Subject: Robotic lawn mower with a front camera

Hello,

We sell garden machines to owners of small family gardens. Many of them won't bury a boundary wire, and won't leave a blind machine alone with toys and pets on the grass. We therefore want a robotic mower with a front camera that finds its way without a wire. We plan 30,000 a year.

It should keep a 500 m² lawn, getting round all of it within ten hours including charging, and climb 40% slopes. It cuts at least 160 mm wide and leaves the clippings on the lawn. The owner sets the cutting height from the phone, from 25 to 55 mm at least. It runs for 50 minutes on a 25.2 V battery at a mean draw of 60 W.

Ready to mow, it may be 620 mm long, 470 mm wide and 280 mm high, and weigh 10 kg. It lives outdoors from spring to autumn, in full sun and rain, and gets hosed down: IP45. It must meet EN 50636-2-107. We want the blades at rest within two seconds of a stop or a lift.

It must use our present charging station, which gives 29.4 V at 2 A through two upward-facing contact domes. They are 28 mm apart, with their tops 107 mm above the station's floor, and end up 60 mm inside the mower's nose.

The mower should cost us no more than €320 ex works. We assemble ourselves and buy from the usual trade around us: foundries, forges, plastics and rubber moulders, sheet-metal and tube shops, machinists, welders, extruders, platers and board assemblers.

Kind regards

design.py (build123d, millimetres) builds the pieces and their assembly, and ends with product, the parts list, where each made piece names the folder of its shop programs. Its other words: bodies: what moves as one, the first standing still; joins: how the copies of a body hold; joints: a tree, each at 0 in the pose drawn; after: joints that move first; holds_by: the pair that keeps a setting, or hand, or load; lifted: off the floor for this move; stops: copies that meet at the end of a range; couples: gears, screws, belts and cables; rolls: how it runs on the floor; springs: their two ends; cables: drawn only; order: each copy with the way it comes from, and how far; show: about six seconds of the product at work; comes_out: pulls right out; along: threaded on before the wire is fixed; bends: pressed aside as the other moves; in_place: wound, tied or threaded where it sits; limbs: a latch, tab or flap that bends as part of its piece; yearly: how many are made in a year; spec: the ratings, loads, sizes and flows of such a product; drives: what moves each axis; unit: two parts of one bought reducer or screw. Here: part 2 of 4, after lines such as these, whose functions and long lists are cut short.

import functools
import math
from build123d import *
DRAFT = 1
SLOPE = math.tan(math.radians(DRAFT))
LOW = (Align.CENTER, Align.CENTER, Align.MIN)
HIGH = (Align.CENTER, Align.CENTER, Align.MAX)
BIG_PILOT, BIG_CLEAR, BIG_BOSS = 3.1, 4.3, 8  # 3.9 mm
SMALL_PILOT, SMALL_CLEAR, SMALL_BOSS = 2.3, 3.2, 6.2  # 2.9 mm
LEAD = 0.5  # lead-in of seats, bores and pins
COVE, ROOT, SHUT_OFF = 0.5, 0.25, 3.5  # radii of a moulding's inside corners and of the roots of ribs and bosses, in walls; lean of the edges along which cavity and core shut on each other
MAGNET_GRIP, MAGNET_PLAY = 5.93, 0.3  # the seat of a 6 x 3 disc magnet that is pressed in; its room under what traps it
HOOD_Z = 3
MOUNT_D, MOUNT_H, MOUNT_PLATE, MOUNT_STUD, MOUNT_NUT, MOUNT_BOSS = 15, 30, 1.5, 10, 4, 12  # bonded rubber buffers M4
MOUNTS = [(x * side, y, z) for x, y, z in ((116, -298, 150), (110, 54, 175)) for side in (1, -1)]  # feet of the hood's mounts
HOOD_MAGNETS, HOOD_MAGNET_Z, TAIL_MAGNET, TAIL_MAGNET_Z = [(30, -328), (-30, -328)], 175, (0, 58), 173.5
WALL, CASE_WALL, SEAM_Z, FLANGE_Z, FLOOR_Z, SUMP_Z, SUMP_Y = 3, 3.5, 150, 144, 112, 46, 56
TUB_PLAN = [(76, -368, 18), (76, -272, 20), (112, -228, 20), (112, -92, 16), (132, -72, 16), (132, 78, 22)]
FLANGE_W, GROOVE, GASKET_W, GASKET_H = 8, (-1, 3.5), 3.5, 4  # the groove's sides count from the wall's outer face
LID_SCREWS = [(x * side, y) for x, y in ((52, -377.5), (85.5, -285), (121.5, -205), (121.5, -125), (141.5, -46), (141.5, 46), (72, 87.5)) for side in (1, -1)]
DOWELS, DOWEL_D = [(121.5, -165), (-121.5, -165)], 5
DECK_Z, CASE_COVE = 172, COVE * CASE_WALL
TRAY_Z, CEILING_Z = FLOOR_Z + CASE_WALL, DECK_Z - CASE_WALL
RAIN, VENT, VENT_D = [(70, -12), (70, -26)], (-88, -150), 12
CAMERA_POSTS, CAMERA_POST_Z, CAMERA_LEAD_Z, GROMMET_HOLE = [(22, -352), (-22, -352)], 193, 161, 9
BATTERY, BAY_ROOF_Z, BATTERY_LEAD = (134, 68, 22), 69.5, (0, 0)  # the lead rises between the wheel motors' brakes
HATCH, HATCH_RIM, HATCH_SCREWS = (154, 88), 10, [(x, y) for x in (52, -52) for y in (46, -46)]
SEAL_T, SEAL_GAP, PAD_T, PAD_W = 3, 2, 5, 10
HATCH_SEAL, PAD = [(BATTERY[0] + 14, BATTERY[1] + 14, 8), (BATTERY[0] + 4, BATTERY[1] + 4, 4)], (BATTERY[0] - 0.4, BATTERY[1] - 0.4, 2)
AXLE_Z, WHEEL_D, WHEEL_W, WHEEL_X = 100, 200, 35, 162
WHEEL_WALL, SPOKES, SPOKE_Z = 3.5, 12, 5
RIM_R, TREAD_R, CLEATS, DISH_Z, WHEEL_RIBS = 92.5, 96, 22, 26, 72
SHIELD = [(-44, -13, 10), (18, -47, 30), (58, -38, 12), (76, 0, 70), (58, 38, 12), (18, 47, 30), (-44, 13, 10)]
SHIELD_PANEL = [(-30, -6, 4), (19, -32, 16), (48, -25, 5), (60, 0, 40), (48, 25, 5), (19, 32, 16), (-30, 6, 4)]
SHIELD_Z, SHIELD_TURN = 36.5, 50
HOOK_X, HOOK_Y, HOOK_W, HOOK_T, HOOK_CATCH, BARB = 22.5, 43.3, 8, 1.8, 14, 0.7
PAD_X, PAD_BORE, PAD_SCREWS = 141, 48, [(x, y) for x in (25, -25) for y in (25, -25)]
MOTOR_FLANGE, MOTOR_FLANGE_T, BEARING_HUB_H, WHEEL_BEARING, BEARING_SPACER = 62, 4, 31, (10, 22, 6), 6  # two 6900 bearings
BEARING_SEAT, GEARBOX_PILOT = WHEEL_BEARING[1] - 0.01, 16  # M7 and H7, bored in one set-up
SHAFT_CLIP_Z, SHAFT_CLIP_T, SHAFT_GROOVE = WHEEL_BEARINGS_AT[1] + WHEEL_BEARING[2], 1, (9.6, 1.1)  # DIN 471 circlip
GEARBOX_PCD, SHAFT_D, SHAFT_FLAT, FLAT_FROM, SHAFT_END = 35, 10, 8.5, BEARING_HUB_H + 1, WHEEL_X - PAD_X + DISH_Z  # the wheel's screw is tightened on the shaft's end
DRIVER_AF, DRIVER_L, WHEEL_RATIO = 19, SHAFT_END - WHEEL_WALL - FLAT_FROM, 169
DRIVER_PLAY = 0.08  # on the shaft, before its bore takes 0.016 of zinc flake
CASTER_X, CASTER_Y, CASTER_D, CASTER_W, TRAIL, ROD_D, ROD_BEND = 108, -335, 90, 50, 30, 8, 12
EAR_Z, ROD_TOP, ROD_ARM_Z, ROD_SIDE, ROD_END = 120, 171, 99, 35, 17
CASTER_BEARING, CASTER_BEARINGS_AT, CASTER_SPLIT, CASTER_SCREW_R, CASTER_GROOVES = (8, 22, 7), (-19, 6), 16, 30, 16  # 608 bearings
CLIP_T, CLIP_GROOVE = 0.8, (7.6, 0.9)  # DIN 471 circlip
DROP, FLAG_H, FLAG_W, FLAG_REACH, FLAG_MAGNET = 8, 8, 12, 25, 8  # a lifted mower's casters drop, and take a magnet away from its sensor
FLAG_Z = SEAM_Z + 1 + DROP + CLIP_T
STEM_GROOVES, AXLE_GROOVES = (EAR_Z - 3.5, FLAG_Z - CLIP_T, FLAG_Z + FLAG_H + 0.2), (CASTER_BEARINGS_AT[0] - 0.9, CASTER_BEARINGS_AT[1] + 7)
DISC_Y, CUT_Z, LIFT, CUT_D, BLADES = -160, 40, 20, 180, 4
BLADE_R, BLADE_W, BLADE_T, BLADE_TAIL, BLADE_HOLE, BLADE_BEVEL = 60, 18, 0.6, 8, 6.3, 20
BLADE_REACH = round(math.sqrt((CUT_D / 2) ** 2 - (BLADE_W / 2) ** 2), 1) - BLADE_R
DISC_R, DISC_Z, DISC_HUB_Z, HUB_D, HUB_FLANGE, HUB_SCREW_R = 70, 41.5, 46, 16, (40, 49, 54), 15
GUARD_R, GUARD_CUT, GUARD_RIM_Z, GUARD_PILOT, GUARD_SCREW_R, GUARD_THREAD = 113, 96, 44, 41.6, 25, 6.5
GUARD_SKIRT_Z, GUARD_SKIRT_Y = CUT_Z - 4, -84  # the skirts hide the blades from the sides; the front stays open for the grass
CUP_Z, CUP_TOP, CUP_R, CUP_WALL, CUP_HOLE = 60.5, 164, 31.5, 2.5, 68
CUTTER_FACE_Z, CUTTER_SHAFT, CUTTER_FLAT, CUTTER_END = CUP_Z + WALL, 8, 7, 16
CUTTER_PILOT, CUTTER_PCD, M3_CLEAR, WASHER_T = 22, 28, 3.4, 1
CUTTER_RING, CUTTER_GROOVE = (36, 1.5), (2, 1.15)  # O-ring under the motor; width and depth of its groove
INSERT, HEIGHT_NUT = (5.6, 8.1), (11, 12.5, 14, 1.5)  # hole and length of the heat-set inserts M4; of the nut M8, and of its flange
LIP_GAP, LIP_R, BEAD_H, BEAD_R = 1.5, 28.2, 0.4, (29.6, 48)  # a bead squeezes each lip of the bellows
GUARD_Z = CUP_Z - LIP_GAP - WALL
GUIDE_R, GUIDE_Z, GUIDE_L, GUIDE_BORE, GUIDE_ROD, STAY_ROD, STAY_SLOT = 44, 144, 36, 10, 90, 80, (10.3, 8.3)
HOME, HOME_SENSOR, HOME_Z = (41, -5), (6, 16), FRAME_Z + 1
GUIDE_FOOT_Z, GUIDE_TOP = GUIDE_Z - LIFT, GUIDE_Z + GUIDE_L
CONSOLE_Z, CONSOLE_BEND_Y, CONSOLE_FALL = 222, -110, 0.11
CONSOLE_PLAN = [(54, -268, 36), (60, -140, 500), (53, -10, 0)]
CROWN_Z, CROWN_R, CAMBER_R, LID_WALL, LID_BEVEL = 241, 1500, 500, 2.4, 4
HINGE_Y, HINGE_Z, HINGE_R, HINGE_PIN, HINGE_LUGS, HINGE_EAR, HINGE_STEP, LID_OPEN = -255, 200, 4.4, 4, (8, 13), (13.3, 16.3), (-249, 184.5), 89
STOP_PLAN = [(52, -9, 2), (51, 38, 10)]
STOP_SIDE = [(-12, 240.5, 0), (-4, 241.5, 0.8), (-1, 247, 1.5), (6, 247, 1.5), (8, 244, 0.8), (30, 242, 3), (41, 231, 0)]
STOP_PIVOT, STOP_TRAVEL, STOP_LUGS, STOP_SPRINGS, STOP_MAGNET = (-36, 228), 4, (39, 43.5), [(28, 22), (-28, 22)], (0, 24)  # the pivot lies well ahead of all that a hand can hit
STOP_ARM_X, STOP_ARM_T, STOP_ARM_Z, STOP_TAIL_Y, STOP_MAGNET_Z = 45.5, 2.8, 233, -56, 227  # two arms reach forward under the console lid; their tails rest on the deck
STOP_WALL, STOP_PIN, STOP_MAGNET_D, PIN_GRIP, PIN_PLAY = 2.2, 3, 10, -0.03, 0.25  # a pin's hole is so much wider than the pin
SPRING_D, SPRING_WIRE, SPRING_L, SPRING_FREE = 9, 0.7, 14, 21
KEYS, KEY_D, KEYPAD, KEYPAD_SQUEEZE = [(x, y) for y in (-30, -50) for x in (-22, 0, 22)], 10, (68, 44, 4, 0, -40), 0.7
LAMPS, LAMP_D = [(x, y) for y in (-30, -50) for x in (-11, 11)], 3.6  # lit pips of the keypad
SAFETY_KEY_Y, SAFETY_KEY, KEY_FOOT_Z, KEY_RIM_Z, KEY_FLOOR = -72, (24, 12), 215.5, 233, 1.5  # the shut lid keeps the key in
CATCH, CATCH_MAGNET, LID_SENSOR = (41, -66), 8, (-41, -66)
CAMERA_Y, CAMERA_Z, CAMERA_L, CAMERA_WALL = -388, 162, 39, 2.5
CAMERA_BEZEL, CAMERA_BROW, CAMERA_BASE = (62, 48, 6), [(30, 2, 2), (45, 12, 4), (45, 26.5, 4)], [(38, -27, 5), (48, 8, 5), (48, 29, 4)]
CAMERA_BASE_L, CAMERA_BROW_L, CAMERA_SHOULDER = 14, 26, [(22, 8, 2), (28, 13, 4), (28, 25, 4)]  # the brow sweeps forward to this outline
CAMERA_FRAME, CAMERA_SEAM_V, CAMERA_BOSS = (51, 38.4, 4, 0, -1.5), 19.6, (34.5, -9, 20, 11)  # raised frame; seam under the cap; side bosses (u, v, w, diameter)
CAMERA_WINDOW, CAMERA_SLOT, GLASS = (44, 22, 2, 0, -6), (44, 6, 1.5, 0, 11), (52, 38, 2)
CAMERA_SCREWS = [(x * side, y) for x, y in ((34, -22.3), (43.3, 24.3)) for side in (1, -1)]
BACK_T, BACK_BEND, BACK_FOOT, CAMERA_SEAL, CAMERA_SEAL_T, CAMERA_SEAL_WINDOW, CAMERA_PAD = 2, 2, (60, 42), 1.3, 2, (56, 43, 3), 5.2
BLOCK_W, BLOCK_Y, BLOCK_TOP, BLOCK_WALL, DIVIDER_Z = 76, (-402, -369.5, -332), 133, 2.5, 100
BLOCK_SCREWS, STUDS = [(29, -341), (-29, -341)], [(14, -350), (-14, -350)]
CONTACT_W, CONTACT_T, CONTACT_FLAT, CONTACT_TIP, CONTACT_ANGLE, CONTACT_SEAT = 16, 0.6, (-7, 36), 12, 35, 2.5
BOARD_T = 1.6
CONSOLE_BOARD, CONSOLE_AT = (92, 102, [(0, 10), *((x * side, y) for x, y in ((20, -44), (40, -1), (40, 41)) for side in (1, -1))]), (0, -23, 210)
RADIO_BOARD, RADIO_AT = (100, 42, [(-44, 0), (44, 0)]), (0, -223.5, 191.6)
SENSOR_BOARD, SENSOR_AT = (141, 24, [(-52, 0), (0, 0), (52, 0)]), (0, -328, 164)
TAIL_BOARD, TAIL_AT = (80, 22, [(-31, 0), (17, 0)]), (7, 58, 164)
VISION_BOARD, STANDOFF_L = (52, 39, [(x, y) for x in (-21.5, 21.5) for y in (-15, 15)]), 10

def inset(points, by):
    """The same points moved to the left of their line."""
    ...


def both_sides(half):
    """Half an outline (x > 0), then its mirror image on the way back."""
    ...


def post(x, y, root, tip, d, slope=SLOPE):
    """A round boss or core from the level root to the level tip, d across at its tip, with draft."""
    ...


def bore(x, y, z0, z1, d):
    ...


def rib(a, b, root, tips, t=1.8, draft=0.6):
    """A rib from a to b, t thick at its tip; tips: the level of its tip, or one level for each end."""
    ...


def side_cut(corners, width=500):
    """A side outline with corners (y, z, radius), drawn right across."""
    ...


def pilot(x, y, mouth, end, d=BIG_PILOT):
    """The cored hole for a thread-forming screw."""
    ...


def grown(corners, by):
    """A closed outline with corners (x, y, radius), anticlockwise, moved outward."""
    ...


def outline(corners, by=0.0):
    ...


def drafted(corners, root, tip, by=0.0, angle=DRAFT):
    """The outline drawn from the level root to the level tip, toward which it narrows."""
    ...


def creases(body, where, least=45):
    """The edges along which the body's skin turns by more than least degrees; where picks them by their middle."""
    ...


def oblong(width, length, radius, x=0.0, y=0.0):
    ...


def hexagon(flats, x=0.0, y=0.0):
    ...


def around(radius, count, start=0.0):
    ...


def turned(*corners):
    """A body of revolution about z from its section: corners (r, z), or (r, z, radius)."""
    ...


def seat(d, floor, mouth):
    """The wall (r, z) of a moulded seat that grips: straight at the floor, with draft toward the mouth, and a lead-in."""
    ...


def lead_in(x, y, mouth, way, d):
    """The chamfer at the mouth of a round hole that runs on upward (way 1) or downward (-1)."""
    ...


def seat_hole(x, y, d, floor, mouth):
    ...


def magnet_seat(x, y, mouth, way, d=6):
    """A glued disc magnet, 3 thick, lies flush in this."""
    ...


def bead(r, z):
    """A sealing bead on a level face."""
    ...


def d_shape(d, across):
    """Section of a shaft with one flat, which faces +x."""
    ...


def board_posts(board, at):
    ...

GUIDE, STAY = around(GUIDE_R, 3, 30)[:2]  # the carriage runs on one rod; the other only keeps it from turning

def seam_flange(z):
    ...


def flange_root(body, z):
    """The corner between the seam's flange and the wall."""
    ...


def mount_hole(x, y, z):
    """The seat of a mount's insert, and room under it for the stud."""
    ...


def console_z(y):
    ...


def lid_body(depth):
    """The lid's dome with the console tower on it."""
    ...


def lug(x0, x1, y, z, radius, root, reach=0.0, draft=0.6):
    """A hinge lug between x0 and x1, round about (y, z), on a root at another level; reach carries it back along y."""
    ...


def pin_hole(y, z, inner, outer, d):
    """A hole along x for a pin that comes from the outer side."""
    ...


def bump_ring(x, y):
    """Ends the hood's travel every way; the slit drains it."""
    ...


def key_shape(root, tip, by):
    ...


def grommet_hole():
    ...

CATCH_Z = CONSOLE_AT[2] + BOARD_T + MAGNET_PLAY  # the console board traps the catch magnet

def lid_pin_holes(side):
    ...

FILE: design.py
def make_chassis_lid():
    ceiling = CEILING_Z
    hanging = [(x, y, CONSOLE_Z - 1, CONSOLE_AT[2] + BOARD_T) for x, y in board_posts(CONSOLE_BOARD, CONSOLE_AT)]
    hanging += [(x, y, console_z(y) - 1.5, RADIO_AT[2]) for x, y in board_posts(RADIO_BOARD, RADIO_AT)]
    under_deck = board_posts(SENSOR_BOARD, SENSOR_AT) + board_posts(TAIL_BOARD, TAIL_AT)
    hanging += [(x, y, DECK_Z + 3, SENSOR_AT[2] + BOARD_T) for x, y in under_deck]
    with BuildPart() as lid:
        add(lid_body(0))
        add(seam_flange(SEAM_Z))
        fillet(flange_root(lid, SEAM_Z + WALL), CASE_COVE)
        add([post(x, y, DECK_Z - 1, CAMERA_POST_Z, BIG_BOSS + 1) for x, y in CAMERA_POSTS])
        add([lug(side * HINGE_LUGS[0], side * HINGE_LUGS[1], HINGE_Y, HINGE_Z, HINGE_R, HINGE_STEP[1] - 1, 7) for side in (1, -1)])  # the open lid stops on the lugs
        add([*(post(x, y, DECK_Z - 1, z + HOOD_Z, MOUNT_BOSS) for x, y, z in MOUNTS[2:]), *(post(x, y, DECK_Z - 1, DECK_Z + 4.5, SMALL_BOSS + 0.6) for x, y in under_deck), *(bump_ring(*spot) for spot in HOOD_MAGNETS)])
        wall, fence = TUB_PLAN[0][0], FLAG_W / 2 + 1.45
        add([rib((side * (wall - 3), CASTER_Y + v), (side * (wall + FLANGE_W - 0.5), CASTER_Y + v), SEAM_Z + 1, DECK_Z - 4, 2) for side in (1, -1) for v in (-fence, fence)])  # a lift flag runs between these
        add([lug(side * STOP_LUGS[0], side * STOP_LUGS[1], *STOP_PIVOT, 4, CONSOLE_Z - 1) for side in (1, -1)])
        add([post(x, y, CONSOLE_Z - 1, CONSOLE_Z + 3, SPRING_D + 3.6) - bore(x, y, CONSOLE_Z, CONSOLE_Z + 3, SPRING_D + 0.6) for x, y in STOP_SPRINGS])
        add(lid_body(CASE_WALL), mode=Mode.SUBTRACT)
        add([post(x, y, root, tip, SMALL_BOSS) for x, y, root, tip in hanging] + [post(x, y, DECK_Z - 1, z + HOOD_Z - MOUNT_STUD - 3.5, BIG_BOSS + 2) for x, y, z in MOUNTS[2:]])
        add([key_shape(CONSOLE_Z - 1, KEY_FOOT_Z - 2, 2.6), post(*CATCH, CONSOLE_Z - 1, CATCH_Z + LEAD, CATCH_MAGNET + 4)])
        add([rib((side * start, y), (side * reach, y), ceiling + 1, ceiling - 6) for side in (1, -1) for y, start, reach in ((-200, 66, 104), (-115, 66, 104), (-50, 86, 122), (10, 66, 122))])
        add([rib((-66, y), (66, y), ceiling + 1, ceiling - 6) for y in (-305, -285)])
        x, y = HOME[0] - HOME_SENSOR[0] / 2, HOME[1] + DISC_Y
        add(rib((x, y - 4), (x, y + 4), console_z(y) - 1.5, HOME_Z + HOME_SENSOR[1] + MAGNET_PLAY, 2.2))  # traps the home sensor
        holes = [bore(x, y, SEAM_Z, SEAM_Z + WALL, BIG_CLEAR) for x, y in LID_SCREWS] + [bore(x, y, CONSOLE_Z - CASE_WALL, CONSOLE_Z, KEY_D + 0.8) for x, y in KEYS]
        holes += [bore(x, y, CONSOLE_Z - CASE_WALL, CONSOLE_Z, LAMP_D + 0.4) for x, y in LAMPS]
        d = DOWEL_D + 0.2
        for (x, y), long in zip(DOWELS, (0, 1)):  # a round hole and a slot
            hole = oblong(d + long + 0.1, d + 0.1, d / 2, x, y)
            holes.append(drafted(hole, SEAM_Z, SEAM_Z + WALL, angle=0) + drafted(hole, SEAM_Z, SEAM_Z + 2 * LEAD, LEAD, 35))
        holes += [bore(x, y, ceiling, DECK_Z, 3.2) for x, y in RAIN] + [bore(*VENT, ceiling, DECK_Z, VENT_D), key_shape(CONSOLE_Z, KEY_FOOT_Z, 0.3), seat_hole(*CATCH, CATCH_MAGNET, CATCH_Z + CATCH_MAGNET, CATCH_Z + LEAD)]
        holes += [pilot(x, y, tip, root - 0.6, SMALL_PILOT) for x, y, root, tip in hanging] + [mount_hole(*foot) for foot in MOUNTS[2:]]
        holes += [pilot(x, y, CAMERA_POST_Z, CAMERA_POST_Z - 12.5) for x, y in CAMERA_POSTS] + [post(x, y, ceiling, CAMERA_POST_Z - 14.5, 4.4) for x, y in CAMERA_POSTS]
        add(holes, mode=Mode.SUBTRACT)
        add([*lid_pin_holes(1), *lid_pin_holes(-1), grommet_hole()], mode=Mode.SUBTRACT)
    return lid.part


def make_chassis_gasket():
    """Silicone of 30 Shore A. Its round crowns seal with little force, so that the lid lies flat between its screws."""
    path = Pos(0, 0, GASKET_H / 2) * outline(both_sides(TUB_PLAN), sum(GROOVE) / 2).outer_wire()
    with BuildPart() as gasket:
        with BuildSketch(Plane(path @ 0, x_dir=(0, 0, 1), z_dir=path % 0)):
            SlotOverall(GASKET_H, GASKET_W)
        sweep(path=path)
    return gasket.part


def make_battery_hatch():
    with BuildPart() as hatch:
        with BuildSketch():
            RectangleRounded(*HATCH, 9)
            with Locations(*HATCH_SCREWS):
                Circle(6)
        extrude(amount=-WALL)
        add([bore(x, y, 0, SEAL_GAP, 9) for x, y in HATCH_SCREWS])
        pack = oblong(*BATTERY[:2], 2.2)
        add(drafted(pack, 0, HATCH_RIM, 1.8, 0.6) - drafted(pack, HATCH_RIM, 0, 0.25, 0.6))  # the rim stiffens it
        add([bore(x, y, -WALL, SEAL_GAP, BIG_CLEAR) for x, y in HATCH_SCREWS], mode=Mode.SUBTRACT)
    return hatch.part


def make_hatch_seal():
    with BuildPart() as seal:
        with BuildSketch():
            RectangleRounded(*HATCH_SEAL[0])
            RectangleRounded(*HATCH_SEAL[1], mode=Mode.SUBTRACT)
        extrude(amount=SEAL_T)
    return seal.part


PAD_WINDOW = (PAD[0] - 2 * PAD_W, PAD[1] - 2 * PAD_W, PAD[2])


def make_battery_pad():
    with BuildPart() as pad:
        with BuildSketch():
            RectangleRounded(*PAD)
            RectangleRounded(*PAD_WINDOW, mode=Mode.SUBTRACT)
        extrude(amount=PAD_T)
    return pad.part


def make_mount_plate(stud):
    """A buffer's steel ends: the lower one has a stud, the upper one a closed bush."""
    with BuildPart() as plate:
        if stud:
            add(turned((0, -MOUNT_STUD), (1.5, -MOUNT_STUD), (2, 0.5 - MOUNT_STUD), (2, 0), (MOUNT_D / 2 - 0.3, 0), (MOUNT_D / 2 - 0.3, MOUNT_PLATE), (0, MOUNT_PLATE)))
        else:
            add([bore(0, 0, MOUNT_H - MOUNT_PLATE, MOUNT_H, MOUNT_D - 0.6), bore(0, 0, MOUNT_H - MOUNT_NUT - 1, MOUNT_H, 6.2)])
            add(bore(0, 0, MOUNT_H - MOUNT_NUT, MOUNT_H, 4), mode=Mode.SUBTRACT)
    return plate.part


def make_hood_mount():
    """The buffer's rubber: 22 N/mm along it, 2.4 across. Carrying the mower puts 0.2 MPa on its bond."""
    with BuildPart() as mount:
        add(bore(0, 0, MOUNT_PLATE, MOUNT_H - MOUNT_PLATE, MOUNT_D))
        add(bore(0, 0, MOUNT_H - MOUNT_NUT - 1, MOUNT_H, 6.2), mode=Mode.SUBTRACT)
    return mount.part


# ---- Console
def console_shell(depth):
    with BuildPart(mode=Mode.PRIVATE) as shell:
        with BuildSketch(Plane.XZ):
            with Locations((0, CROWN_Z - CAMBER_R)):
                Circle(CAMBER_R - depth)
            with Locations((0, CROWN_Z - 40)):
                Rectangle(150, 120, mode=Mode.INTERSECT)
        revolve(axis=Axis((0, 0, CROWN_Z - CROWN_R), (1, 0, 0)), revolution_arc=12)
        add(drafted(both_sides(CONSOLE_PLAN), 190, 246, 1 - depth, 2), mode=Mode.INTERSECT)
        crown = shell.faces().sort_by(Axis.Z)[-1]
        chamfer([e for e in crown.edges() if e.center().Y < CONSOLE_PLAN[-1][1] - 6], LID_BEVEL - 0.55 * depth)
        if depth:
            fillet(creases(shell, lambda p: p.Z > 200, 30), COVE * depth)
    return shell.part


def under_console_lid():
    return side_cut([(-290, console_z(-290), 0), (CONSOLE_BEND_Y, CONSOLE_Z, 0), (10, CONSOLE_Z, 0), (10, 170, 0), (-290, 170, 0)], 200)


def crown_z(x, y):
    return CROWN_Z - y * y / (2 * CROWN_R) - x * x / (2 * CAMBER_R)


def arm_notches():
    """The stop button's arms pass through the console lid's rear wall."""
    return [drafted(oblong(STOP_ARM_T + 2.6, 6, 0, side * STOP_ARM_X, CONSOLE_PLAN[-1][1] - 1), CONSOLE_Z, STOP_ARM_Z + 1, angle=3) for side in (1, -1)]


def hinge_hole(side):
    return pin_hole(HINGE_Y, HINGE_Z, side * HINGE_LUGS[1], side * HINGE_EAR[1], HINGE_PIN + PIN_PLAY)


def make_console_lid():
    with BuildPart() as lid:
        add(console_shell(0))
        add([console_shell(LID_WALL), under_console_lid()], mode=Mode.SUBTRACT)
        front, tail, x = CONSOLE_PLAN[0][1], HINGE_Y + 60, sum(HINGE_EAR) / 2
        skin = [(front + 0.7, 200), (front + 1, 212), *((y, crown_z(x, y) - LID_WALL / 2) for y in (front + 4.5, tail + 1))]
        outside = side_cut([*((y, z, 0) for y, z in skin), (tail + 1, 240, 0), (front - 9, 240, 0), (front - 9, 200, 0)])
        for side in (1, -1):  # hinge lugs, each on a rib that runs from the front wall out under the crown
            ear = lug(side * HINGE_EAR[0], side * HINGE_EAR[1], HINGE_Y, HINGE_Z, HINGE_R, 225)
            add(ear + rib((side * x, front - 1), (side * x, tail), 230, (console_z(front) + 0.5, console_z(tail) + 6), 1.6) - outside)
        fillet(creases(lid, lambda p: abs(abs(p.X) - x) < 2 and p.Z > crown_z(p.X, p.Y) - LID_WALL - 0.3), ROOT * LID_WALL)
        for spot in (CATCH, LID_SENSOR):
            add(post(*spot, crown_z(*spot) - 1.2, CONSOLE_Z + 0.5, 9))
            add([magnet_seat(*spot, CONSOLE_Z + 0.5, 1), post(*spot, CONSOLE_Z + 3.5, crown_z(*spot) - LID_WALL - 0.6, 4.8)], mode=Mode.SUBTRACT)
        add([hinge_hole(1), hinge_hole(-1), *arm_notches()], mode=Mode.SUBTRACT)
    return lid.part


def stop_body(depth):
    top, plan = inset([c[:2] for c in STOP_SIDE], -depth), [(x, y, max(r, STOP_PLAN[0][2] + depth)) for x, y, r in STOP_PLAN]
    with BuildPart(mode=Mode.PRIVATE) as body:
        add(drafted(both_sides(plan), CONSOLE_Z - 1 - depth, 250, -depth, 2))
        add(side_cut([*((*p, c[2]) for p, c in zip(top, STOP_SIDE)), (50, 260, 0), (-20, 260, 0)], 200), mode=Mode.SUBTRACT)
        with BuildSketch(Plane.XZ):
            for side in (1, -1):  # bevelled shoulders
                Polygon(*[(side * (x - 1.1 * depth), z) for x, z in ((54, 233), (70, 233), (70, 252), (42, 252))][::side], align=None)
        extrude(amount=60, both=True, mode=Mode.SUBTRACT)
        if depth == STOP_WALL:
            fillet(creases(body, lambda p: p.Z > CONSOLE_Z, 20), COVE * depth)
    return body.part


def under_stop():
    rise = (50 - STOP_PIVOT[0]) * math.tan(math.radians(STOP_TRAVEL))
    return side_cut([(-80, CONSOLE_Z, 0), (STOP_PIVOT[0], CONSOLE_Z, 0), (50, CONSOLE_Z + rise, 0), (50, 200, 0), (-80, 200, 0)], 200)


def arm_hole(side):
    return pin_hole(*STOP_PIVOT, side * STOP_LUGS[1], side * (STOP_ARM_X + STOP_ARM_T / 2 + 0.1), STOP_PIN + PIN_PLAY)


def make_stop_button():
    top = CONSOLE_Z + SPRING_L
    with BuildPart() as button:
        add(stop_body(0))
        add([rib((side * STOP_ARM_X, STOP_TAIL_Y), (side * STOP_ARM_X, STOP_PLAN[0][1] + 1.5), CONSOLE_Z - 1, (STOP_ARM_Z - 1.5, STOP_ARM_Z), STOP_ARM_T) for side in (1, -1)])
        add([stop_body(STOP_WALL), under_stop()], mode=Mode.SUBTRACT)
        for x, y in STOP_SPRINGS:
            add(post(x, y, 241.5, top, SPRING_D + 0.6) + post(x, y, top, top - 3, SPRING_D - 2.2))
            add(post(x, y, top - 3, 240, 4), mode=Mode.SUBTRACT)
        add(post(*STOP_MAGNET, 245, STOP_MAGNET_Z, STOP_MAGNET_D + 3) & stop_body(STOP_WALL / 2))
        add([magnet_seat(*STOP_MAGNET, STOP_MAGNET_Z, 1, STOP_MAGNET_D), post(*STOP_MAGNET, STOP_MAGNET_Z + 3, 240, STOP_MAGNET_D - 1.2)], mode=Mode.SUBTRACT)
        fillet(creases(button, lambda p: top + 1 < p.Z < STOP_SIDE[1][1] and any(math.dist((p.X, p.Y), spot) < 7 for spot in (*STOP_SPRINGS, STOP_MAGNET))), ROOT * STOP_WALL)
        add([arm_hole(1), arm_hole(-1)], mode=Mode.SUBTRACT)
    return button.part


def make_stop_spring():
    with BuildPart() as spring:
        Cylinder(SPRING_D / 2, SPRING_L, align=LOW)
        Cylinder(SPRING_D / 2 - SPRING_WIRE, SPRING_L, align=LOW, mode=Mode.SUBTRACT)
    return spring.part


def make_keypad():
    """A translucent silicone mat whose rim is squeezed between board and console; each key stands over a tactile switch, each pip over a lamp."""
    board, deck = CONSOLE_AT[2] + BOARD_T, CONSOLE_Z - CASE_WALL
    with BuildPart() as mat:
        add(drafted(oblong(*KEYPAD), board - KEYPAD_SQUEEZE, deck))
        add(drafted(oblong(*KEYPAD), board - KEYPAD_SQUEEZE, deck - 1.2, -2.5), mode=Mode.SUBTRACT)
        add(drafted(oblong(*KEYPAD), deck, deck + 0.6, -0.5, 10) - drafted(oblong(*KEYPAD), deck + 0.6, deck, -2.1, 10))  # sealing bead
        add([post(x, y, deck - 0.5, CONSOLE_Z + 2.5, KEY_D - 0.3) for x, y in KEYS] + [post(x, y, deck - 1, board + 5.2, 4) for x, y in KEYS])
        fillet(mat.edges().group_by(Axis.Z)[-1], 1)
        add([post(x, y, deck - 0.5, CONSOLE_Z, LAMP_D) + post(x, y, deck - 0.5, board + 2, LAMP_D - 0.6) for x, y in LAMPS])
    return mat.part


def make_safety_key():
    floor, top = KEY_FOOT_Z + KEY_FLOOR, KEY_RIM_Z + 2.5
    with BuildPart() as key:
        add(key_shape(KEY_RIM_Z, KEY_FOOT_Z, 0.2))
        add(drafted(oblong(*SAFETY_KEY, 5, y=SAFETY_KEY_Y), KEY_RIM_Z, top, 2.5, 0))  # finger rim
        add(key_shape(top, floor, -2), mode=Mode.SUBTRACT)
        add(bore(0, SAFETY_KEY_Y, floor - 0.5, floor + 3, 9))
        add(magnet_seat(0, SAFETY_KEY_Y, floor + 3, -1), mode=Mode.SUBTRACT)
    return key.part


# ---- Camera and charging block
@functools.cache
def camera_body(depth):
    with BuildPart(mode=Mode.PRIVATE) as body:
        add(drafted(oblong(*CAMERA_BEZEL), 0, CAMERA_L - depth, -depth, 2))
        if not depth:
            chamfer(body.edges().group_by(Axis.Z)[-1], 1.2)
        add(drafted(both_sides(CAMERA_BASE), 0, CAMERA_BASE_L - depth, -depth, 2))
        sections = ((CAMERA_BROW, 0, 0), (CAMERA_BROW, CAMERA_BROW_L - 0.6 * depth, 0.9), (CAMERA_SHOULDER, CAMERA_L - 1.5 - depth, 0))
        add(Solid.make_loft([(Pos(0, 0, w) * outline(both_sides(half), -less - depth)).outer_wire() for half, w, less in sections], ruled=True))
    return body.part


def make_camera_housing():
    with BuildPart() as housing:
        add(camera_body(0))
        u, v, w, d = CAMERA_BOSS
        add(lug(-u, u, v, w, d / 2, CAMERA_BASE_L - 1, draft=2))
        add(drafted(oblong(*CAMERA_FRAME), CAMERA_L - 0.5, CAMERA_L + 1, angle=10) - drafted(oblong(*CAMERA_FRAME), CAMERA_L + 1, CAMERA_L - 0.5, -1.7, 10))
        seam = drafted(oblong(120, 0.9, 0, y=CAMERA_SEAM_V), CAMERA_L + 1, CAMERA_BROW_L + 1, angle=0.6)
        add(seam - Pos(0, 0, -0.6) * camera_body(0), mode=Mode.SUBTRACT)
        add(camera_body(CAMERA_WALL), mode=Mode.SUBTRACT)
        for x, y in CAMERA_SCREWS:  # the bosses fill the corners
            add(drafted(oblong(16, 16, 4.6, x + math.copysign(3.4, x), y + math.copysign(3.4, y)), CAMERA_BROW_L + 3 if y > 0 else CAMERA_BASE_L - 1, 0, 1.05 if y > 0 else 0.45, 2) & camera_body(1))
        add([post(x, y, 0, -CAMERA_SEAL, CAMERA_PAD, 3 * SLOPE) for x, y in CAMERA_SCREWS])  # the back is tightened on these pads
        add([post(x, y, -CAMERA_SEAL, 8.5, 2.2, 1.5 * SLOPE) for x, y in CAMERA_SCREWS], mode=Mode.SUBTRACT)
        add([drafted(oblong(*window), CAMERA_L, CAMERA_L - CAMERA_WALL, 1, 20) for window in (CAMERA_WINDOW, CAMERA_SLOT)], mode=Mode.SUBTRACT)
    return housing.part


def make_camera_seal():
    with BuildPart() as seal:
        with BuildSketch():
            add(outline(both_sides(CAMERA_BASE), 0.5))
            RectangleRounded(*CAMERA_SEAL_WINDOW, mode=Mode.SUBTRACT)
            with Locations(*CAMERA_SCREWS):
                Circle(CAMERA_PAD / 2, mode=Mode.SUBTRACT)
        extrude(amount=CAMERA_SEAL_T)
    return seal.part


BACK_TOP = CAMERA_POST_Z - CAMERA_Z - BACK_BEND  # where the plate's foot starts to bend
BACK_PLATE = [*CAMERA_BASE[:2], (CAMERA_BASE[2][0], BACK_TOP, 3), (BACK_FOOT[0] / 2 + 3, BACK_TOP, 1), (BACK_FOOT[0] / 2 + 3, BACK_TOP - 1.5, 0), (BACK_FOOT[0] / 2, BACK_TOP - 1.5, 0), (BACK_FOOT[0] / 2, BACK_TOP, 0)]
BACK_HOLES = [*((x, y, SMALL_CLEAR) for x, y in CAMERA_SCREWS), *((x, y, 4.2) for x, y in VISION_BOARD[2]), (0, CAMERA_LEAD_Z - CAMERA_Z, GROMMET_HOLE)]
BACK_FOOT_HOLES = [(x, y - CAMERA_Y - CAMERA_SEAL) for x, y in CAMERA_POSTS]

def make_camera_back():
    """Closes the housing; its foot is bent back onto the chassis lid."""
    with BuildPart() as back:
        with BuildSketch():
            add(outline(both_sides(BACK_PLATE)))
            for x, y, d in BACK_HOLES:
                with Locations((x, y)):
                    Circle(d / 2, mode=Mode.SUBTRACT)
        extrude(amount=-BACK_T)
        with BuildSketch(Plane.YZ):
            with Locations((BACK_TOP, -BACK_T - BACK_BEND)):
                Circle(BACK_BEND + BACK_T)
                Circle(BACK_BEND, mode=Mode.SUBTRACT)
                Rectangle(10, 10, align=Align.MIN, mode=Mode.INTERSECT)
        extrude(amount=BACK_FOOT[0] / 2, both=True)
        with BuildSketch(Plane((0, BACK_TOP + BACK_BEND, 0), x_dir=(1, 0, 0), z_dir=(0, 1, 0))):
            w = BACK_FOOT[0] / 2
            add(outline([(w, BACK_T + BACK_BEND, 0), (w, BACK_FOOT[1], 4), (-w, BACK_FOOT[1], 4), (-w, BACK_T + BACK_BEND, 0)]))
            with Locations(*BACK_FOOT_HOLES):
                Circle(BIG_CLEAR / 2, mode=Mode.SUBTRACT)
        extrude(amount=BACK_T)
    return back.part


VISION_W = STANDOFF_L - BACK_T - CAMERA_SEAL  # the vision board's underside
GLASS_W = CAMERA_L - CAMERA_WALL - GLASS[2]


def make_light_guide():
    with BuildPart() as guide:
        add(drafted(oblong(34, 4, 1), 0, VISION_W + BOARD_T + 2.5 - GLASS_W, angle=0.8))
    return guide.part


def block_head():
    """Stands ahead of the tub; its front, where the mouth opens, leans back."""
    (front, back, _), under = BLOCK_Y, FLOOR_Z - WALL
    ends = ((under, front, 0), (BLOCK_TOP, front + (BLOCK_TOP - under) * math.tan(math.radians(SHUT_OFF - DRAFT)), (BLOCK_TOP - under) * SLOPE))
    return Solid.make_loft([(Pos(0, 0, z) * outline(oblong(BLOCK_W, back - y, 3, y=(y + back) / 2), -less)).outer_wire() for z, y, less in ends], ruled=True)


def block_inside(rear):
    """The plan inside the walls, which is open at the front."""
    ahead = BLOCK_Y[0] - 20
    return oblong(BLOCK_W - 2 * BLOCK_WALL, rear - BLOCK_WALL - ahead, 2, y=(ahead + rear - BLOCK_WALL) / 2)


def block_divider():
    return rib((0, BLOCK_Y[0] + 3), (0, BLOCK_Y[1] - 1), BLOCK_TOP - 1, DIVIDER_Z + 0.5, 3.4)


def block_room():
    back, roof_z = BLOCK_Y[1], BLOCK_TOP - BLOCK_WALL
    room = drafted(block_inside(back), FLOOR_Z - WALL, roof_z) - block_divider()
    return room.fillet(COVE * BLOCK_WALL, creases(room, lambda p: p.Z > roof_z - 0.01 or (p.Z > FLOOR_Z and p.Y > back - 2 * BLOCK_WALL)))


def block_pit():
    mouth, pit = (drafted(block_inside(rear), FLOOR_Z - WALL, DIVIDER_Z - 1, angle=-DRAFT) for rear in BLOCK_Y[1:])
    pit -= rib((0, BLOCK_Y[0] - 30), (0, BLOCK_Y[2]), FLOOR_Z, DIVIDER_Z + 1, 2.2)  # the divider runs on as a rib
    return pit.fillet(COVE * BLOCK_WALL, creases(pit, lambda p: p.Z > FLOOR_Z - WALL - 0.01 or (p.Z > DIVIDER_Z + 2 and p.Y > BLOCK_Y[1]))) + mouth


def make_charging_block():
    front, back, end = BLOCK_Y
    under, plan = FLOOR_Z - WALL, oblong(BLOCK_W, end - front, 3, y=(front + end) / 2)
    with BuildPart() as block:
        add(block_head())
        add(drafted(oblong(BLOCK_W, end - back + 10, 3, y=(back - 10 + end) / 2), under, FLOOR_Z))
        fillet(creases(block, lambda p: abs(p.Z - FLOOR_Z) < 0.01 and abs(p.Y - back) < 2), COVE * BLOCK_WALL)
        add(drafted(plan, under, DIVIDER_Z))  # cheeks and rear wall of the mouth
        add([block_room(), block_pit()], mode=Mode.SUBTRACT)
        add(block_divider())
        low, half = under - CONTACT_SEAT, CONTACT_W / 2 + 1
        for x, y in STUDS:  # each contact lies on a boss and a bar, between two fences, and springs ahead of the bar
            add([bore(x, y, low, under, 8), rib((x - half, y - 7), (x + half, y - 7), under + 1, low)])
            add([rib((x + side * half, y - 14), (x + side * half, y + 4), under + 1, low - 1.5, 1.5) for side in (1, -1)])
        fillet(creases(block, lambda p: abs(p.Z - under) < 0.01 and abs(abs(p.X) - STUDS[0][0]) < half + 1 and p.Y > back), ROOT * BLOCK_WALL)
        add([bore(x, y, under, FLOOR_Z, BIG_CLEAR) for x, y in BLOCK_SCREWS] + [bore(x, y, low, FLOOR_Z, 3.2) for x, y in STUDS], mode=Mode.SUBTRACT)
    return block.part


CONTACT_BEND = 2


def make_charging_contact():
    """A leaf with a turned-up lead-in; its origin lies in the stud's hole."""
    start, end = CONTACT_FLAT
    with BuildPart() as contact:
        with BuildSketch(Plane.XZ):
            with BuildLine():
                Line((start, CONTACT_T / 2), (end, CONTACT_T / 2))
                bend = JernArc((end, CONTACT_T / 2), (1, 0), CONTACT_BEND + CONTACT_T / 2, CONTACT_ANGLE)
                Line(bend @ 1, bend @ 1 + (bend % 1) * CONTACT_TIP)
            trace(line_width=CONTACT_T)
        extrude(amount=CONTACT_W / 2, both=True)
        Hole(1.6)
    return contact.part


# ---- Drive wheels (z along the axle, outward)
def make_wheel():
    web, lip, centre = DISH_Z - WHEEL_WALL, WHEEL_W - WHEEL_WALL, SHAFT_D / 2 + 0.15
    with BuildPart() as wheel:
        add(turned((centre, web), (74.2, web), (81.2, lip), (RIM_R - 4.3, lip, 1), (RIM_R - 3.5, 0), (RIM_R, 0), (RIM_R - 0.5, WHEEL_W, 1.5), (79.5, WHEEL_W, 2), (72.5, DISH_Z, 2), (centre, DISH_Z)))
        hub = web - DRIVER_L + 1
        add(drafted(hexagon(DRIVER_AF + 7), web, hub, angle=0.6))
        dish = turned((0, web + 1), (73.7, web + 1), (81.2, lip + 1.6), (0, lip + 1.6))
        add([rib(a, b, lip + 1, (tip, SPOKE_Z + 1), 2.2) - dish for r, start, tip in ((11.5, 15, hub + 1), (57, 45, SPOKE_Z + 1)) for a, b in zip(around(r, SPOKES // 2, start), around(RIM_R - 2, SPOKES // 2, start))])
        add(turned((55.7, web), (56, SPOKE_Z), (58.2, SPOKE_Z), (58.5, web)))
        add([rib((HOOK_X - 5, side * (HOOK_Y + 1.3)), (HOOK_X + 5, side * (HOOK_Y + 1.3)), web + 1, HOOK_CATCH, 2) for side in (1, -1)])  # the cap's hooks catch under these
        add([drafted(hexagon(DRIVER_AF + 0.3), hub, web, angle=0.55), drafted(hexagon(DRIVER_AF + 0.3), hub, hub + 1, 0.8, 45)], mode=Mode.SUBTRACT)
        shield = outline(SHIELD, 2)
        fine = [(a, b) for a, b in zip(around(50, WHEEL_RIBS, 2.5), around(70, WHEEL_RIBS, 2.5)) if not (shield.is_inside(a) or shield.is_inside(b))]
        add([rib(a, b, DISH_Z - 0.5, DISH_Z + 1, 1.4) for a, b in fine])
        add([drafted(oblong(HOOK_W + 0.6, 4, 0, HOOK_X, side * (HOOK_Y - 1.8)), web, DISH_Z, angle=0.6) for side in (1, -1)], mode=Mode.SUBTRACT)
    return wheel.part


def make_tyre():
    middle, rim = WHEEL_W / 2 - 1, lambda z: RIM_R - 0.5 * z / WHEEL_W
    with BuildPart() as tyre:
        add(turned((rim(0), 0), (TREAD_R - 1.2, 0, 1.5), (TREAD_R, middle), (TREAD_R - 1.2, 2 * middle, 1.5), (rim(2 * middle), 2 * middle)))
        for start, edge in ((0, 1), (180 / CLEATS, 2 * middle - 1)):
            cleat = Solid.make_loft([outline(oblong(r - RIM_R - 1, w, 0, (r + RIM_R + 1) / 2)).outer_wire().moved(Pos(0, 0, z)) for z, r, w in ((middle, WHEEL_D / 2, 6.5), (edge, WHEEL_D / 2 - 0.8, 5.5))], ruled=True)
            with PolarLocations(0, CLEATS, start):
                add(cleat)
    return tyre.part


def hook_taper():
    """The cap's hooks narrow toward their tips."""
    return drafted(oblong(HOOK_W, 160, 0, HOOK_X), DISH_Z + 3, HOOK_CATCH - 5, 0.2, SHUT_OFF)


def make_wheel_cap():
    catch = HOOK_CATCH - 0.1
    with BuildPart() as cap:
        add(drafted(grown(SHIELD, -2), DISH_Z, SHIELD_Z, angle=30))
        add(drafted(SHIELD_PANEL, SHIELD_Z, SHIELD_Z + 1.2, angle=55))  # raised panel
        add(drafted(grown(SHIELD, -4.4), DISH_Z, SHIELD_Z - 2, angle=30), mode=Mode.SUBTRACT)
        for side in (1, -1):
            inner = HOOK_Y - HOOK_T
            hook = [(inner - 0.3, DISH_Z), (inner, catch - 4), (HOOK_Y - 0.4, catch - 4), (HOOK_Y + 0.2 + BARB, catch - 0.8), (HOOK_Y + 0.2 + BARB, catch), (HOOK_Y + 0.13, catch), (HOOK_Y, DISH_Z), (inner, DISH_Z + 2)]
            add(side_cut([(side * y, z, 0) for y, z in hook]) & hook_taper())
    return cap.part


def make_wheel_driver():
    """Carries the torque from the shaft's flat into the wheel's hexagon. Its lead-ins end in flats, so that the punches have no feather edge."""
    hole = lambda z, more: Pos(0, 0, z) * d_shape(SHAFT_D + DRIVER_PLAY + 2 * more, SHAFT_FLAT + DRIVER_PLAY + 2 * more)
    with BuildPart() as driver:
        add([drafted(hexagon(DRIVER_AF), 0, DRIVER_L - LEAD, angle=0), drafted(hexagon(DRIVER_AF), DRIVER_L - LEAD, DRIVER_L, -0.2, 45)])
        extrude(hole(0, 0), amount=DRIVER_L, mode=Mode.SUBTRACT)
        loft([hole(0, 0.2 + LEAD), hole(LEAD, 0.2)], mode=Mode.SUBTRACT)
    return driver.part


def make_motor_flange(machined=True):
    t = MOTOR_FLANGE_T
    with BuildPart() as flange:
        add(drafted(oblong(MOTOR_FLANGE, MOTOR_FLANGE, 6), 0, t, angle=3))
        add(turned((0, t), (14.5, t), (13.8, BEARING_HUB_H, 0.8), (0, BEARING_HUB_H)))
        add(turned((21.2, 0), (21.6, -4), (23.2, -4), (23.7, -3), (23.85, 0)))  # spigot
        add([rib(a, b, t - 1, (t + 17, t + 1), 1.6, 2.6) for a, b in zip(around(13, 4, 45), around(29, 4, 45))])
        add(turned((24.6, 0), (27.4, 0), (27.3, 1.5), (24.7, 1.5)), mode=Mode.SUBTRACT)  # O-ring 50 x 2
        add([post(0, 0, 0, t, GEARBOX_PILOT - 0.9, 2 * SLOPE), post(0, 0, 0, 1.2, GEARBOX_PILOT - 1.4, 1), post(0, 0, BEARING_HUB_H, t, BEARING_SEAT - 1.6, 1.2 * SLOPE)], mode=Mode.SUBTRACT)  # as cored
        if machined:
            add([bore(0, 0, 0, t, GEARBOX_PILOT), bore(0, 0, t, BEARING_HUB_H, BEARING_SEAT), lead_in(0, 0, BEARING_HUB_H, -1, BEARING_SEAT)], mode=Mode.SUBTRACT)
        add([post(x, y, 0, t, BIG_CLEAR, 2 * SLOPE) for x, y in PAD_SCREWS] + [post(x, y, 0, t, 3.2, 2 * SLOPE) for x, y in around(GEARBOX_PCD / 2, 4)], mode=Mode.SUBTRACT)
    return flange.part


def make_wheel_gearbox():
    """Its output shaft runs in a plain sleeve with 0.1 of play, so the flange's two bearings alone carry the wheel."""
    r = GEARBOX_PILOT / 2 - 0.015
    with BuildPart() as gearbox:
        add(turned((5.05, 2), (r - 0.3, 2), (r, 1.7), (r, 0), (21, 0, 0.5), (21, -7, 0.5), (16, -7), (16, -42), (2.1, -42), (2.1, -39), (13.5, -39), (13.5, -4.8), (5.05, -4.8)))
        add([bore(x, y, -6, 0, 3) for x, y in around(GEARBOX_PCD / 2, 4)], mode=Mode.SUBTRACT)
    return gearbox.part


def make_wheel_motor():
    """Its last 20 mm are the spring-applied brake, drawn open."""
    with BuildPart() as motor:
        add(turned((2.1, -42), (18, -42, 0.5), (18, -90), (17, -90), (17, -118, 1.5), (0, -118), (0, -109), (12.5, -109), (12.5, -105.5), (2.1, -105.5), (2.1, -83), (9.5, -83), (9.5, -48), (2.1, -48)))
    return motor.part


def make_wheel_rotor():
    with BuildPart() as rotor:
        add(turned((0, -11.5), (2, -11.5), (2, -48.2), (9, -48.2), (9, -82.8), (2, -82.8), (2, -105.7), (12, -105.7), (12, -108.8), (0, -108.8)))  # the brake's disc sits on its end
    return rotor.part


def make_wheel_shaft():
    """The bearings are drawn onto it by the thread in its end, and lie between its collar and a circlip."""
    r, (groove, width) = SHAFT_D / 2, SHAFT_GROOVE
    with BuildPart() as shaft:
        add(turned((0, -11), (13, -11), (13, -5), (r, -5), (r, 2.2), (r + 1.2, 2.2), (r + 1.2, MOTOR_FLANGE_T), (r, MOTOR_FLANGE_T), (r, SHAFT_END - 0.8), (r - 0.8, SHAFT_END), (2.5, SHAFT_END), (2.5, SHAFT_END - 12), (0, SHAFT_END - 12)))
        add(bore(0, 0, SHAFT_CLIP_Z, SHAFT_CLIP_Z + width, 2 * SHAFT_D) - bore(0, 0, SHAFT_CLIP_Z, SHAFT_CLIP_Z + width, groove), mode=Mode.SUBTRACT)
        with Locations((SHAFT_FLAT, 0, FLAT_FROM)):
            Box(SHAFT_D, SHAFT_D, 30, align=LOW, mode=Mode.SUBTRACT)
    return shaft.part


# ---- Casters
ROD_PATH = [(0, 0, ROD_TOP), (0, 0, ROD_ARM_Z), (-ROD_SIDE, TRAIL, ROD_ARM_Z), (-ROD_SIDE, TRAIL, CASTER_D / 2), (ROD_END, TRAIL, CASTER_D / 2)]


def make_caster_rod():
    with BuildPart() as rod:
        with BuildLine() as path:
            FilletPolyline(*ROD_PATH, radius=ROD_BEND)
        with BuildSketch(Plane.XY.offset(ROD_TOP)):
            Circle(ROD_D / 2)
        sweep(path=path.line)
        chamfer(rod.faces().filter_by(GeomType.PLANE).edges(), 0.5)
        with BuildSketch(*(Plane.XY.offset(z) for z in STEM_GROOVES), *(Plane((x, TRAIL, CASTER_D / 2), z_dir=(1, 0, 0)) for x in AXLE_GROOVES)):
            Circle(ROD_D)
            Circle(CLIP_GROOVE[0] / 2, mode=Mode.SUBTRACT)
        extrude(amount=CLIP_GROOVE[1], mode=Mode.SUBTRACT)
    return rod.part


def make_caster_wheel():
    """The drum, closed toward the rod; z runs along the axle."""
    r, face, (first, second), (_, race, width) = CASTER_D / 2, -CASTER_W / 2, CASTER_BEARINGS_AT, CASTER_BEARING
    with BuildPart() as wheel:
        add(turned((11.8, face), (r - 1.4, face, 5), (r, 0), (r - 0.8, CASTER_SPLIT), (r - 3.4, CASTER_SPLIT), (r - 4.2, face + WALL, 2), (14.3, face + WALL, 1), (13.7, second + width),
                   *seat(race, second, second + width)[::-1], (9.8, second), (9.5, first + width), *seat(race, first + width, first)))
        add([post(x, y, face + 1, CASTER_SPLIT - 4, 7.4, 1.2 * SLOPE) for x, y in around(CASTER_SCREW_R, 3)])
        add([rib(a, b, face + 1, 4) for a, b in zip(around(13, 6, 0), around(r - 2, 6, 0))])
        add([pilot(x, y, CASTER_SPLIT - 4, CASTER_SPLIT - 15, SMALL_PILOT) for x, y in around(CASTER_SCREW_R, 3)], mode=Mode.SUBTRACT)
        add([post(x, y, face, CASTER_SPLIT - 17, 4.2) for x, y in around(CASTER_SCREW_R, 3)], mode=Mode.SUBTRACT)
        for edge, floor in ((face, r - 2.2), (CASTER_SPLIT, r - 1.8)):  # tread grooves that run out toward the crown
            groove = Solid.make_loft([outline(oblong(4, w, 0, x + 2)).outer_wire().moved(Pos(0, 0, z)) for z, x, w in ((edge, floor, 2.6), (math.copysign(1, edge), r + 0.1, 1.6))], ruled=True)
            with PolarLocations(0, CASTER_GROOVES, 180 / CASTER_GROOVES):
                add(groove, mode=Mode.SUBTRACT)
    return wheel.part


def make_caster_cap():
    r, face = CASTER_D / 2, CASTER_W / 2
    with BuildPart() as cap:
        add(turned((0, face - 0.8), (13, face - 0.8), (14, face), (r - 1.6, face, 5), (r - 0.8, CASTER_SPLIT), (r - 3.6, CASTER_SPLIT), (r - 3.7, CASTER_SPLIT - 2.5), (r - 5.2, CASTER_SPLIT - 2.5), (r - 5.5, face - 2.8, 2), (0, face - 2.8)))
        add([post(x, y, face - 1, CASTER_SPLIT - 4, 10) for x, y in around(CASTER_SCREW_R, 3)])
        add([post(x, y, face, CASTER_SPLIT - 2, 6.2) + bore(x, y, CASTER_SPLIT - 4, CASTER_SPLIT - 2, SMALL_CLEAR) for x, y in around(CASTER_SCREW_R, 3)], mode=Mode.SUBTRACT)
    return cap.part


FLAG_ARM_Z = FLAG_Z + 1.7
FLAG_MAGNET_Z = FLAG_ARM_Z + 1.3


def make_lift_flag():
    """Rides up and down with the stem, but doesn't turn; its magnet stands beside the chassis' wall."""
    top, rim = FLAG_Z + FLAG_H, FLAG_MAGNET_Z + FLAG_MAGNET
    with BuildPart() as flag:
        add(drafted(oblong(FLAG_REACH + FLAG_W / 2, FLAG_W, 2, -FLAG_REACH / 2 - FLAG_W / 4), FLAG_ARM_Z, FLAG_ARM_Z + 2.2))
        add([post(0, 0, FLAG_ARM_Z, z, FLAG_W + 1) for z in (FLAG_Z, top)] + [post(-FLAG_REACH, 0, FLAG_ARM_Z + 1, rim, FLAG_W - 0.6), rib((-FLAG_REACH, 0), (0, 0), FLAG_ARM_Z + 1, top - 1)])
        add([post(0, 0, FLAG_Z, top, ROD_D + 0.25, 0.55 * SLOPE), lead_in(0, 0, FLAG_Z, 1, ROD_D + 0.1), seat_hole(-FLAG_REACH, 0, FLAG_MAGNET + 0.18, FLAG_MAGNET_Z, rim)], mode=Mode.SUBTRACT)
    return flag.part


# ---- Cutter (about the disc's axis)
CUTTER_SCREWS, GUARD_SCREWS, GUARD_DOWEL = around(CUTTER_PCD / 2, 4, 45), around(GUARD_SCREW_R, 4, 45), (0, -GUARD_SCREW_R + 0.5)
NUT_Z = GUIDE_Z + HEIGHT_NUT[3]  # where the nut's flange bears


def stay_slot():
    slot = oblong(*STAY_SLOT, STAY_SLOT[1] / 2 - 0.1, *STAY)
    return drafted(slot, CUP_TOP, CUP_TOP - 7, angle=-2) + drafted(slot, CUP_TOP - 7, CUP_TOP - 5.5, 1, 40)


def make_motor_cup(machined=True):
    """Aluminium, so that it takes the motor's heat away and its screws stay tight."""
    under, floor, nut, (nut_d, *_) = CUP_TOP - WALL, CUTTER_FACE_Z, (0, GUIDE_R), HEIGHT_NUT
    rim, centre, spigot = CUP_R + SLOPE * (under - CUP_Z), CUTTER_PILOT / 2 + 0.1, GUARD_PILOT / 2 - 0.1
    with BuildPart() as cup:
        add(turned((centre + 0.1, CUP_Z), (spigot - 2.4, CUP_Z), (spigot - 2.2, CUP_Z - 2.5), (spigot - 0.6, CUP_Z - 2.5), (spigot - 0.1, CUP_Z - 2), (spigot, CUP_Z), (CUP_R, CUP_Z, 0.8), (rim, under), (rim + 2, under),
                   (rim + 1.9, CUP_TOP), (rim - CUP_WALL, CUP_TOP, 0.8), (CUP_R - CUP_WALL, floor, 1), (centre + LEAD, floor), (centre, floor - LEAD)))
        add(drafted(oblong(26, 4.4, 1, y=-rim), under, CUP_TOP, angle=0))  # a straight edge, where the gate is trimmed
        add(post(*GUARD_DOWEL, CUP_Z + 1, CUP_Z - 2.5, 2.8, 3 * SLOPE))  # clocks the guard
        with PolarLocations(GUARD_SCREW_R, 4, 45):
            add(drafted([(5, -3.6, 0), (5, 3.6, 0), (-3.6, 3.6, 3.4), (-3.6, -3.6, 3.4)], floor - 1, floor + 8, angle=2))
        for (x, y), d, low in ((GUIDE, 15, GUIDE_Z + 1), (nut, 16, NUT_Z), (STAY, 15, CUP_TOP - 7), (HOME, 10, CUP_TOP - 5)):
            reach = math.hypot(x, y)
            with Locations(Rot(0, 0, math.degrees(math.atan2(y, x)))):
                add(drafted([(reach + d / 2 + 0.8, -d / 2 - 0.8, d / 2), (reach + d / 2 + 0.8, d / 2 + 0.8, d / 2), (rim - 2, d / 2 + 2.5, 0), (rim - 2, -d / 2 - 2.5, 0)], under, CUP_TOP, angle=2))
                add([post(reach, 0, under, low, d, 1.5 * SLOPE), rib((rim - 1.5, 0), (reach, 0), under + 1, low + 1, 2.6, 2)])
        add([post(*GUIDE, CUP_TOP, GUIDE_TOP - 1, 15, 1.5 * SLOPE)])
        cored = [post(*GUIDE, z, under, GUIDE_BORE - 1.5, 1.5 * SLOPE) for z in (GUIDE_Z + 1, GUIDE_TOP - 1)] + [post(*nut, z, under, nut_d - 1.5, 2 * SLOPE) for z in (NUT_Z, CUP_TOP)]
        cored += [post(x, y, CUP_Z, CUP_Z + GUARD_THREAD - 1, 2.1, 2 * SLOPE) for x, y in GUARD_SCREWS]
        add([*cored, post(*nut, CUP_TOP, CUP_TOP - 0.8, 14.6), stay_slot(), magnet_seat(*HOME, CUP_TOP, -1), *(post(x, y, CUP_Z, floor, M3_CLEAR, 2 * SLOPE) for x, y in CUTTER_SCREWS)], mode=Mode.SUBTRACT)
        r, (width, depth) = sum(CUTTER_RING) / 2, CUTTER_GROOVE
        add(turned((r - width / 2 - 0.05, floor), (r - width / 2 + 0.05, floor - depth), (r + width / 2 - 0.05, floor - depth), (r + width / 2 + 0.05, floor)), mode=Mode.SUBTRACT)
        if machined:
            add([bore(*GUIDE, GUIDE_Z, GUIDE_TOP, GUIDE_BORE), lead_in(*GUIDE, GUIDE_Z + 1, 1, GUIDE_BORE), lead_in(*GUIDE, GUIDE_TOP - 1, -1, GUIDE_BORE)], mode=Mode.SUBTRACT)
            add([bore(*nut, NUT_Z, CUP_TOP, nut_d), lead_in(*nut, NUT_Z, 1, nut_d), *(bore(x, y, CUP_Z, CUP_Z + GUARD_THREAD, 3) for x, y in GUARD_SCREWS)], mode=Mode.SUBTRACT)
    return cup.part


def make_cutter_motor():
    with BuildPart() as motor:
        add(turned((4.05, -2), (CUTTER_PILOT / 2, -2), (CUTTER_PILOT / 2, 0), (21, 0, 0.8), (21, 62, 2), (0, 62), (0, 54), (4.05, 54), (4.05, 46), (11.5, 46), (11.5, 9), (4.05, 9)))
        add([bore(x, y, 0, 6, 3) for x, y in CUTTER_SCREWS], mode=Mode.SUBTRACT)
    return motor.part


def make_cutter_rotor():
    r, shoulder = CUTTER_SHAFT / 2, 10 - CUTTER_END
    with BuildPart() as rotor:
        add(turned((2, -CUTTER_END), (r - 0.4, -CUTTER_END), (r, 0.4 - CUTTER_END), (r, shoulder), (6, shoulder), (6, -2.5), (r, -2.5), (r, 9.2), (11, 9.2), (11, 45.8), (r, 45.8), (r, 53.8), (0, 53.8), (0, shoulder), (2, shoulder)))
        with Locations((CUTTER_FLAT, 0, shoulder)):
            Box(CUTTER_SHAFT, CUTTER_SHAFT, 12, align=HIGH, mode=Mode.SUBTRACT)
    return rotor.part


HUB_Z = (CUTTER_FACE_Z - CUTTER_END - 0.5, CUTTER_FACE_Z - CUTTER_END + 10)


def make_disc_hub(machined=True):
    d, low, high = HUB_FLANGE
    with BuildPart() as hub:
        add(turned((0, HUB_Z[0]), (HUB_D / 2 - 0.2, HUB_Z[0]), (HUB_D / 2, low), (d / 2, low), (d / 2 - 0.25, high, 0.8), (HUB_D / 2, high, 1), (HUB_D / 2 - 0.2, HUB_Z[1]), (0, HUB_Z[1])))
        if machined:
            with BuildSketch(Plane.XY.offset(HUB_Z[0])):
                add(d_shape(CUTTER_SHAFT + 0.06, CUTTER_FLAT + 0.06))
                with PolarLocations(HUB_SCREW_R, 3):
                    Circle(2)
            extrude(amount=20, mode=Mode.SUBTRACT)
            add(post(0, 0, HUB_Z[1], HUB_Z[1] - 2, CUTTER_SHAFT + 2 * LEAD - 4, 1), mode=Mode.SUBTRACT)
        else:
            add(post(0, 0, *HUB_Z, 5, 2 * SLOPE), mode=Mode.SUBTRACT)
    return hub.part


def make_cutting_disc():
    top, hub_top = DISC_Z + WALL, HUB_FLANGE[1]
    with BuildPart() as disc:
        add(turned((HUB_D / 2 + 0.1, DISC_HUB_Z), (26, DISC_HUB_Z, 4), (38, DISC_Z, 4), (DISC_R - 0.5, DISC_Z, 1.5), (DISC_R, top + 4), (DISC_R - 2.2, top + 4), (DISC_R - 2.6, top, 1), (38.6, top, 3), (26.6, hub_top, 4), (HUB_D / 2 + 0.1, hub_top)))
        add([rib(a, b, top - 1, top + 3.5) for a, b in zip(around(34, 8, 22.5), around(DISC_R - 1.5, 8, 22.5))])
        d, length = INSERT
        add([post(x, y, top - 1, DISC_Z + length, 2 * d) for x, y in around(BLADE_R, BLADES)])
        add([seat_hole(x, y, d, DISC_Z + length, DISC_Z) for x, y in around(BLADE_R, BLADES)], mode=Mode.SUBTRACT)
        add([bore(x, y, DISC_HUB_Z, hub_top, 4.3) for x, y in around(HUB_SCREW_R, 3)], mode=Mode.SUBTRACT)
    return disc.part


BLADE = [(-BLADE_TAIL, -BLADE_W / 2, 0.6), (BLADE_REACH, -BLADE_W / 2, 0.6), (BLADE_REACH, BLADE_W / 2, 0.6), (-BLADE_TAIL, BLADE_W / 2, 0.6)]


def make_blade():
    with BuildPart() as blade:
        with BuildSketch():
            add(outline(BLADE))
            Circle(BLADE_HOLE / 2, mode=Mode.SUBTRACT)
        extrude(amount=BLADE_T)
        run = 1 / math.tan(math.radians(BLADE_BEVEL))
        add([side_cut([(side * BLADE_W / 2, 0, 0), (side * BLADE_W / 2, 1, 0), (side * (BLADE_W / 2 - run), 1, 0)], 100) for side in (1, -1)], mode=Mode.SUBTRACT)  # both edges cut
    return blade.part


BLADE_SCREW_HEAD, BLADE_SCREW_SHOULDER, BLADE_SCREW_L, BLADE_SCREW_SOCKET = (9, 2.4), (6, DISC_Z - CUT_Z), 10.5, (2.5, 2)


def make_blade_screw():
    (head, high), (shoulder, long) = BLADE_SCREW_HEAD, BLADE_SCREW_SHOULDER
    with BuildPart() as screw:
        add(turned((0, high), (head / 2 - 0.6, high), (head / 2, high - 0.6), (head / 2, 0), (shoulder / 2, 0), (shoulder / 2, -long), (2, -long), (2, -BLADE_SCREW_L), (0, -BLADE_SCREW_L)))
        add(drafted(hexagon(BLADE_SCREW_SOCKET[0]), high, high - BLADE_SCREW_SOCKET[1], angle=0), mode=Mode.SUBTRACT)
    return screw.part


GUARD_UNDERSIDE = [(93.8, GUARD_Z, 10), (GUARD_R - 4.8, GUARD_RIM_Z)]


def make_disc_guard():
    top, r = CUP_Z - LIP_GAP, GUARD_PILOT / 2
    with BuildPart() as guard:
        add(turned((r, GUARD_Z), *GUARD_UNDERSIDE, (GUARD_R, GUARD_RIM_Z), (GUARD_R, GUARD_RIM_Z + 2.5), (GUARD_R - 3.2, GUARD_RIM_Z + 2.5), (95, top, 12), (LIP_R - 0.2, top), (LIP_R - 0.4, CUP_Z),
                   (r + 0.1 + LEAD, CUP_Z), (r + 0.1, CUP_Z - LEAD)))
        skirt = turned((GUARD_R - 3.3, GUARD_RIM_Z), (GUARD_R - 2.9, GUARD_SKIRT_Z, 0.8), (GUARD_R - 0.4, GUARD_SKIRT_Z, 0.8), (GUARD_R, GUARD_RIM_Z))
        add(skirt & side_cut([(GUARD_SKIRT_Y - 10, GUARD_RIM_Z + 2, 0), (GUARD_SKIRT_Y + 2, GUARD_SKIRT_Z - 2, 0), (GUARD_CUT - 3, GUARD_SKIRT_Z - 2, 0), (GUARD_CUT - 1, GUARD_RIM_Z + 2, 0)]))
        add([bead(BEAD_R[0], top), *(rib(a, b, top - 1, (top + 4, top + 0.6)) for a, b in zip(around(48, 12, 15), around(90, 12, 15)))])
        with Locations((0, GUARD_CUT + 50, 0)):
            Box(300, 100, 200, mode=Mode.SUBTRACT)
        add([bore(x, y, GUARD_Z, CUP_Z, M3_CLEAR) for x, y in (*GUARD_SCREWS, GUARD_DOWEL)], mode=Mode.SUBTRACT)
    return guard.part
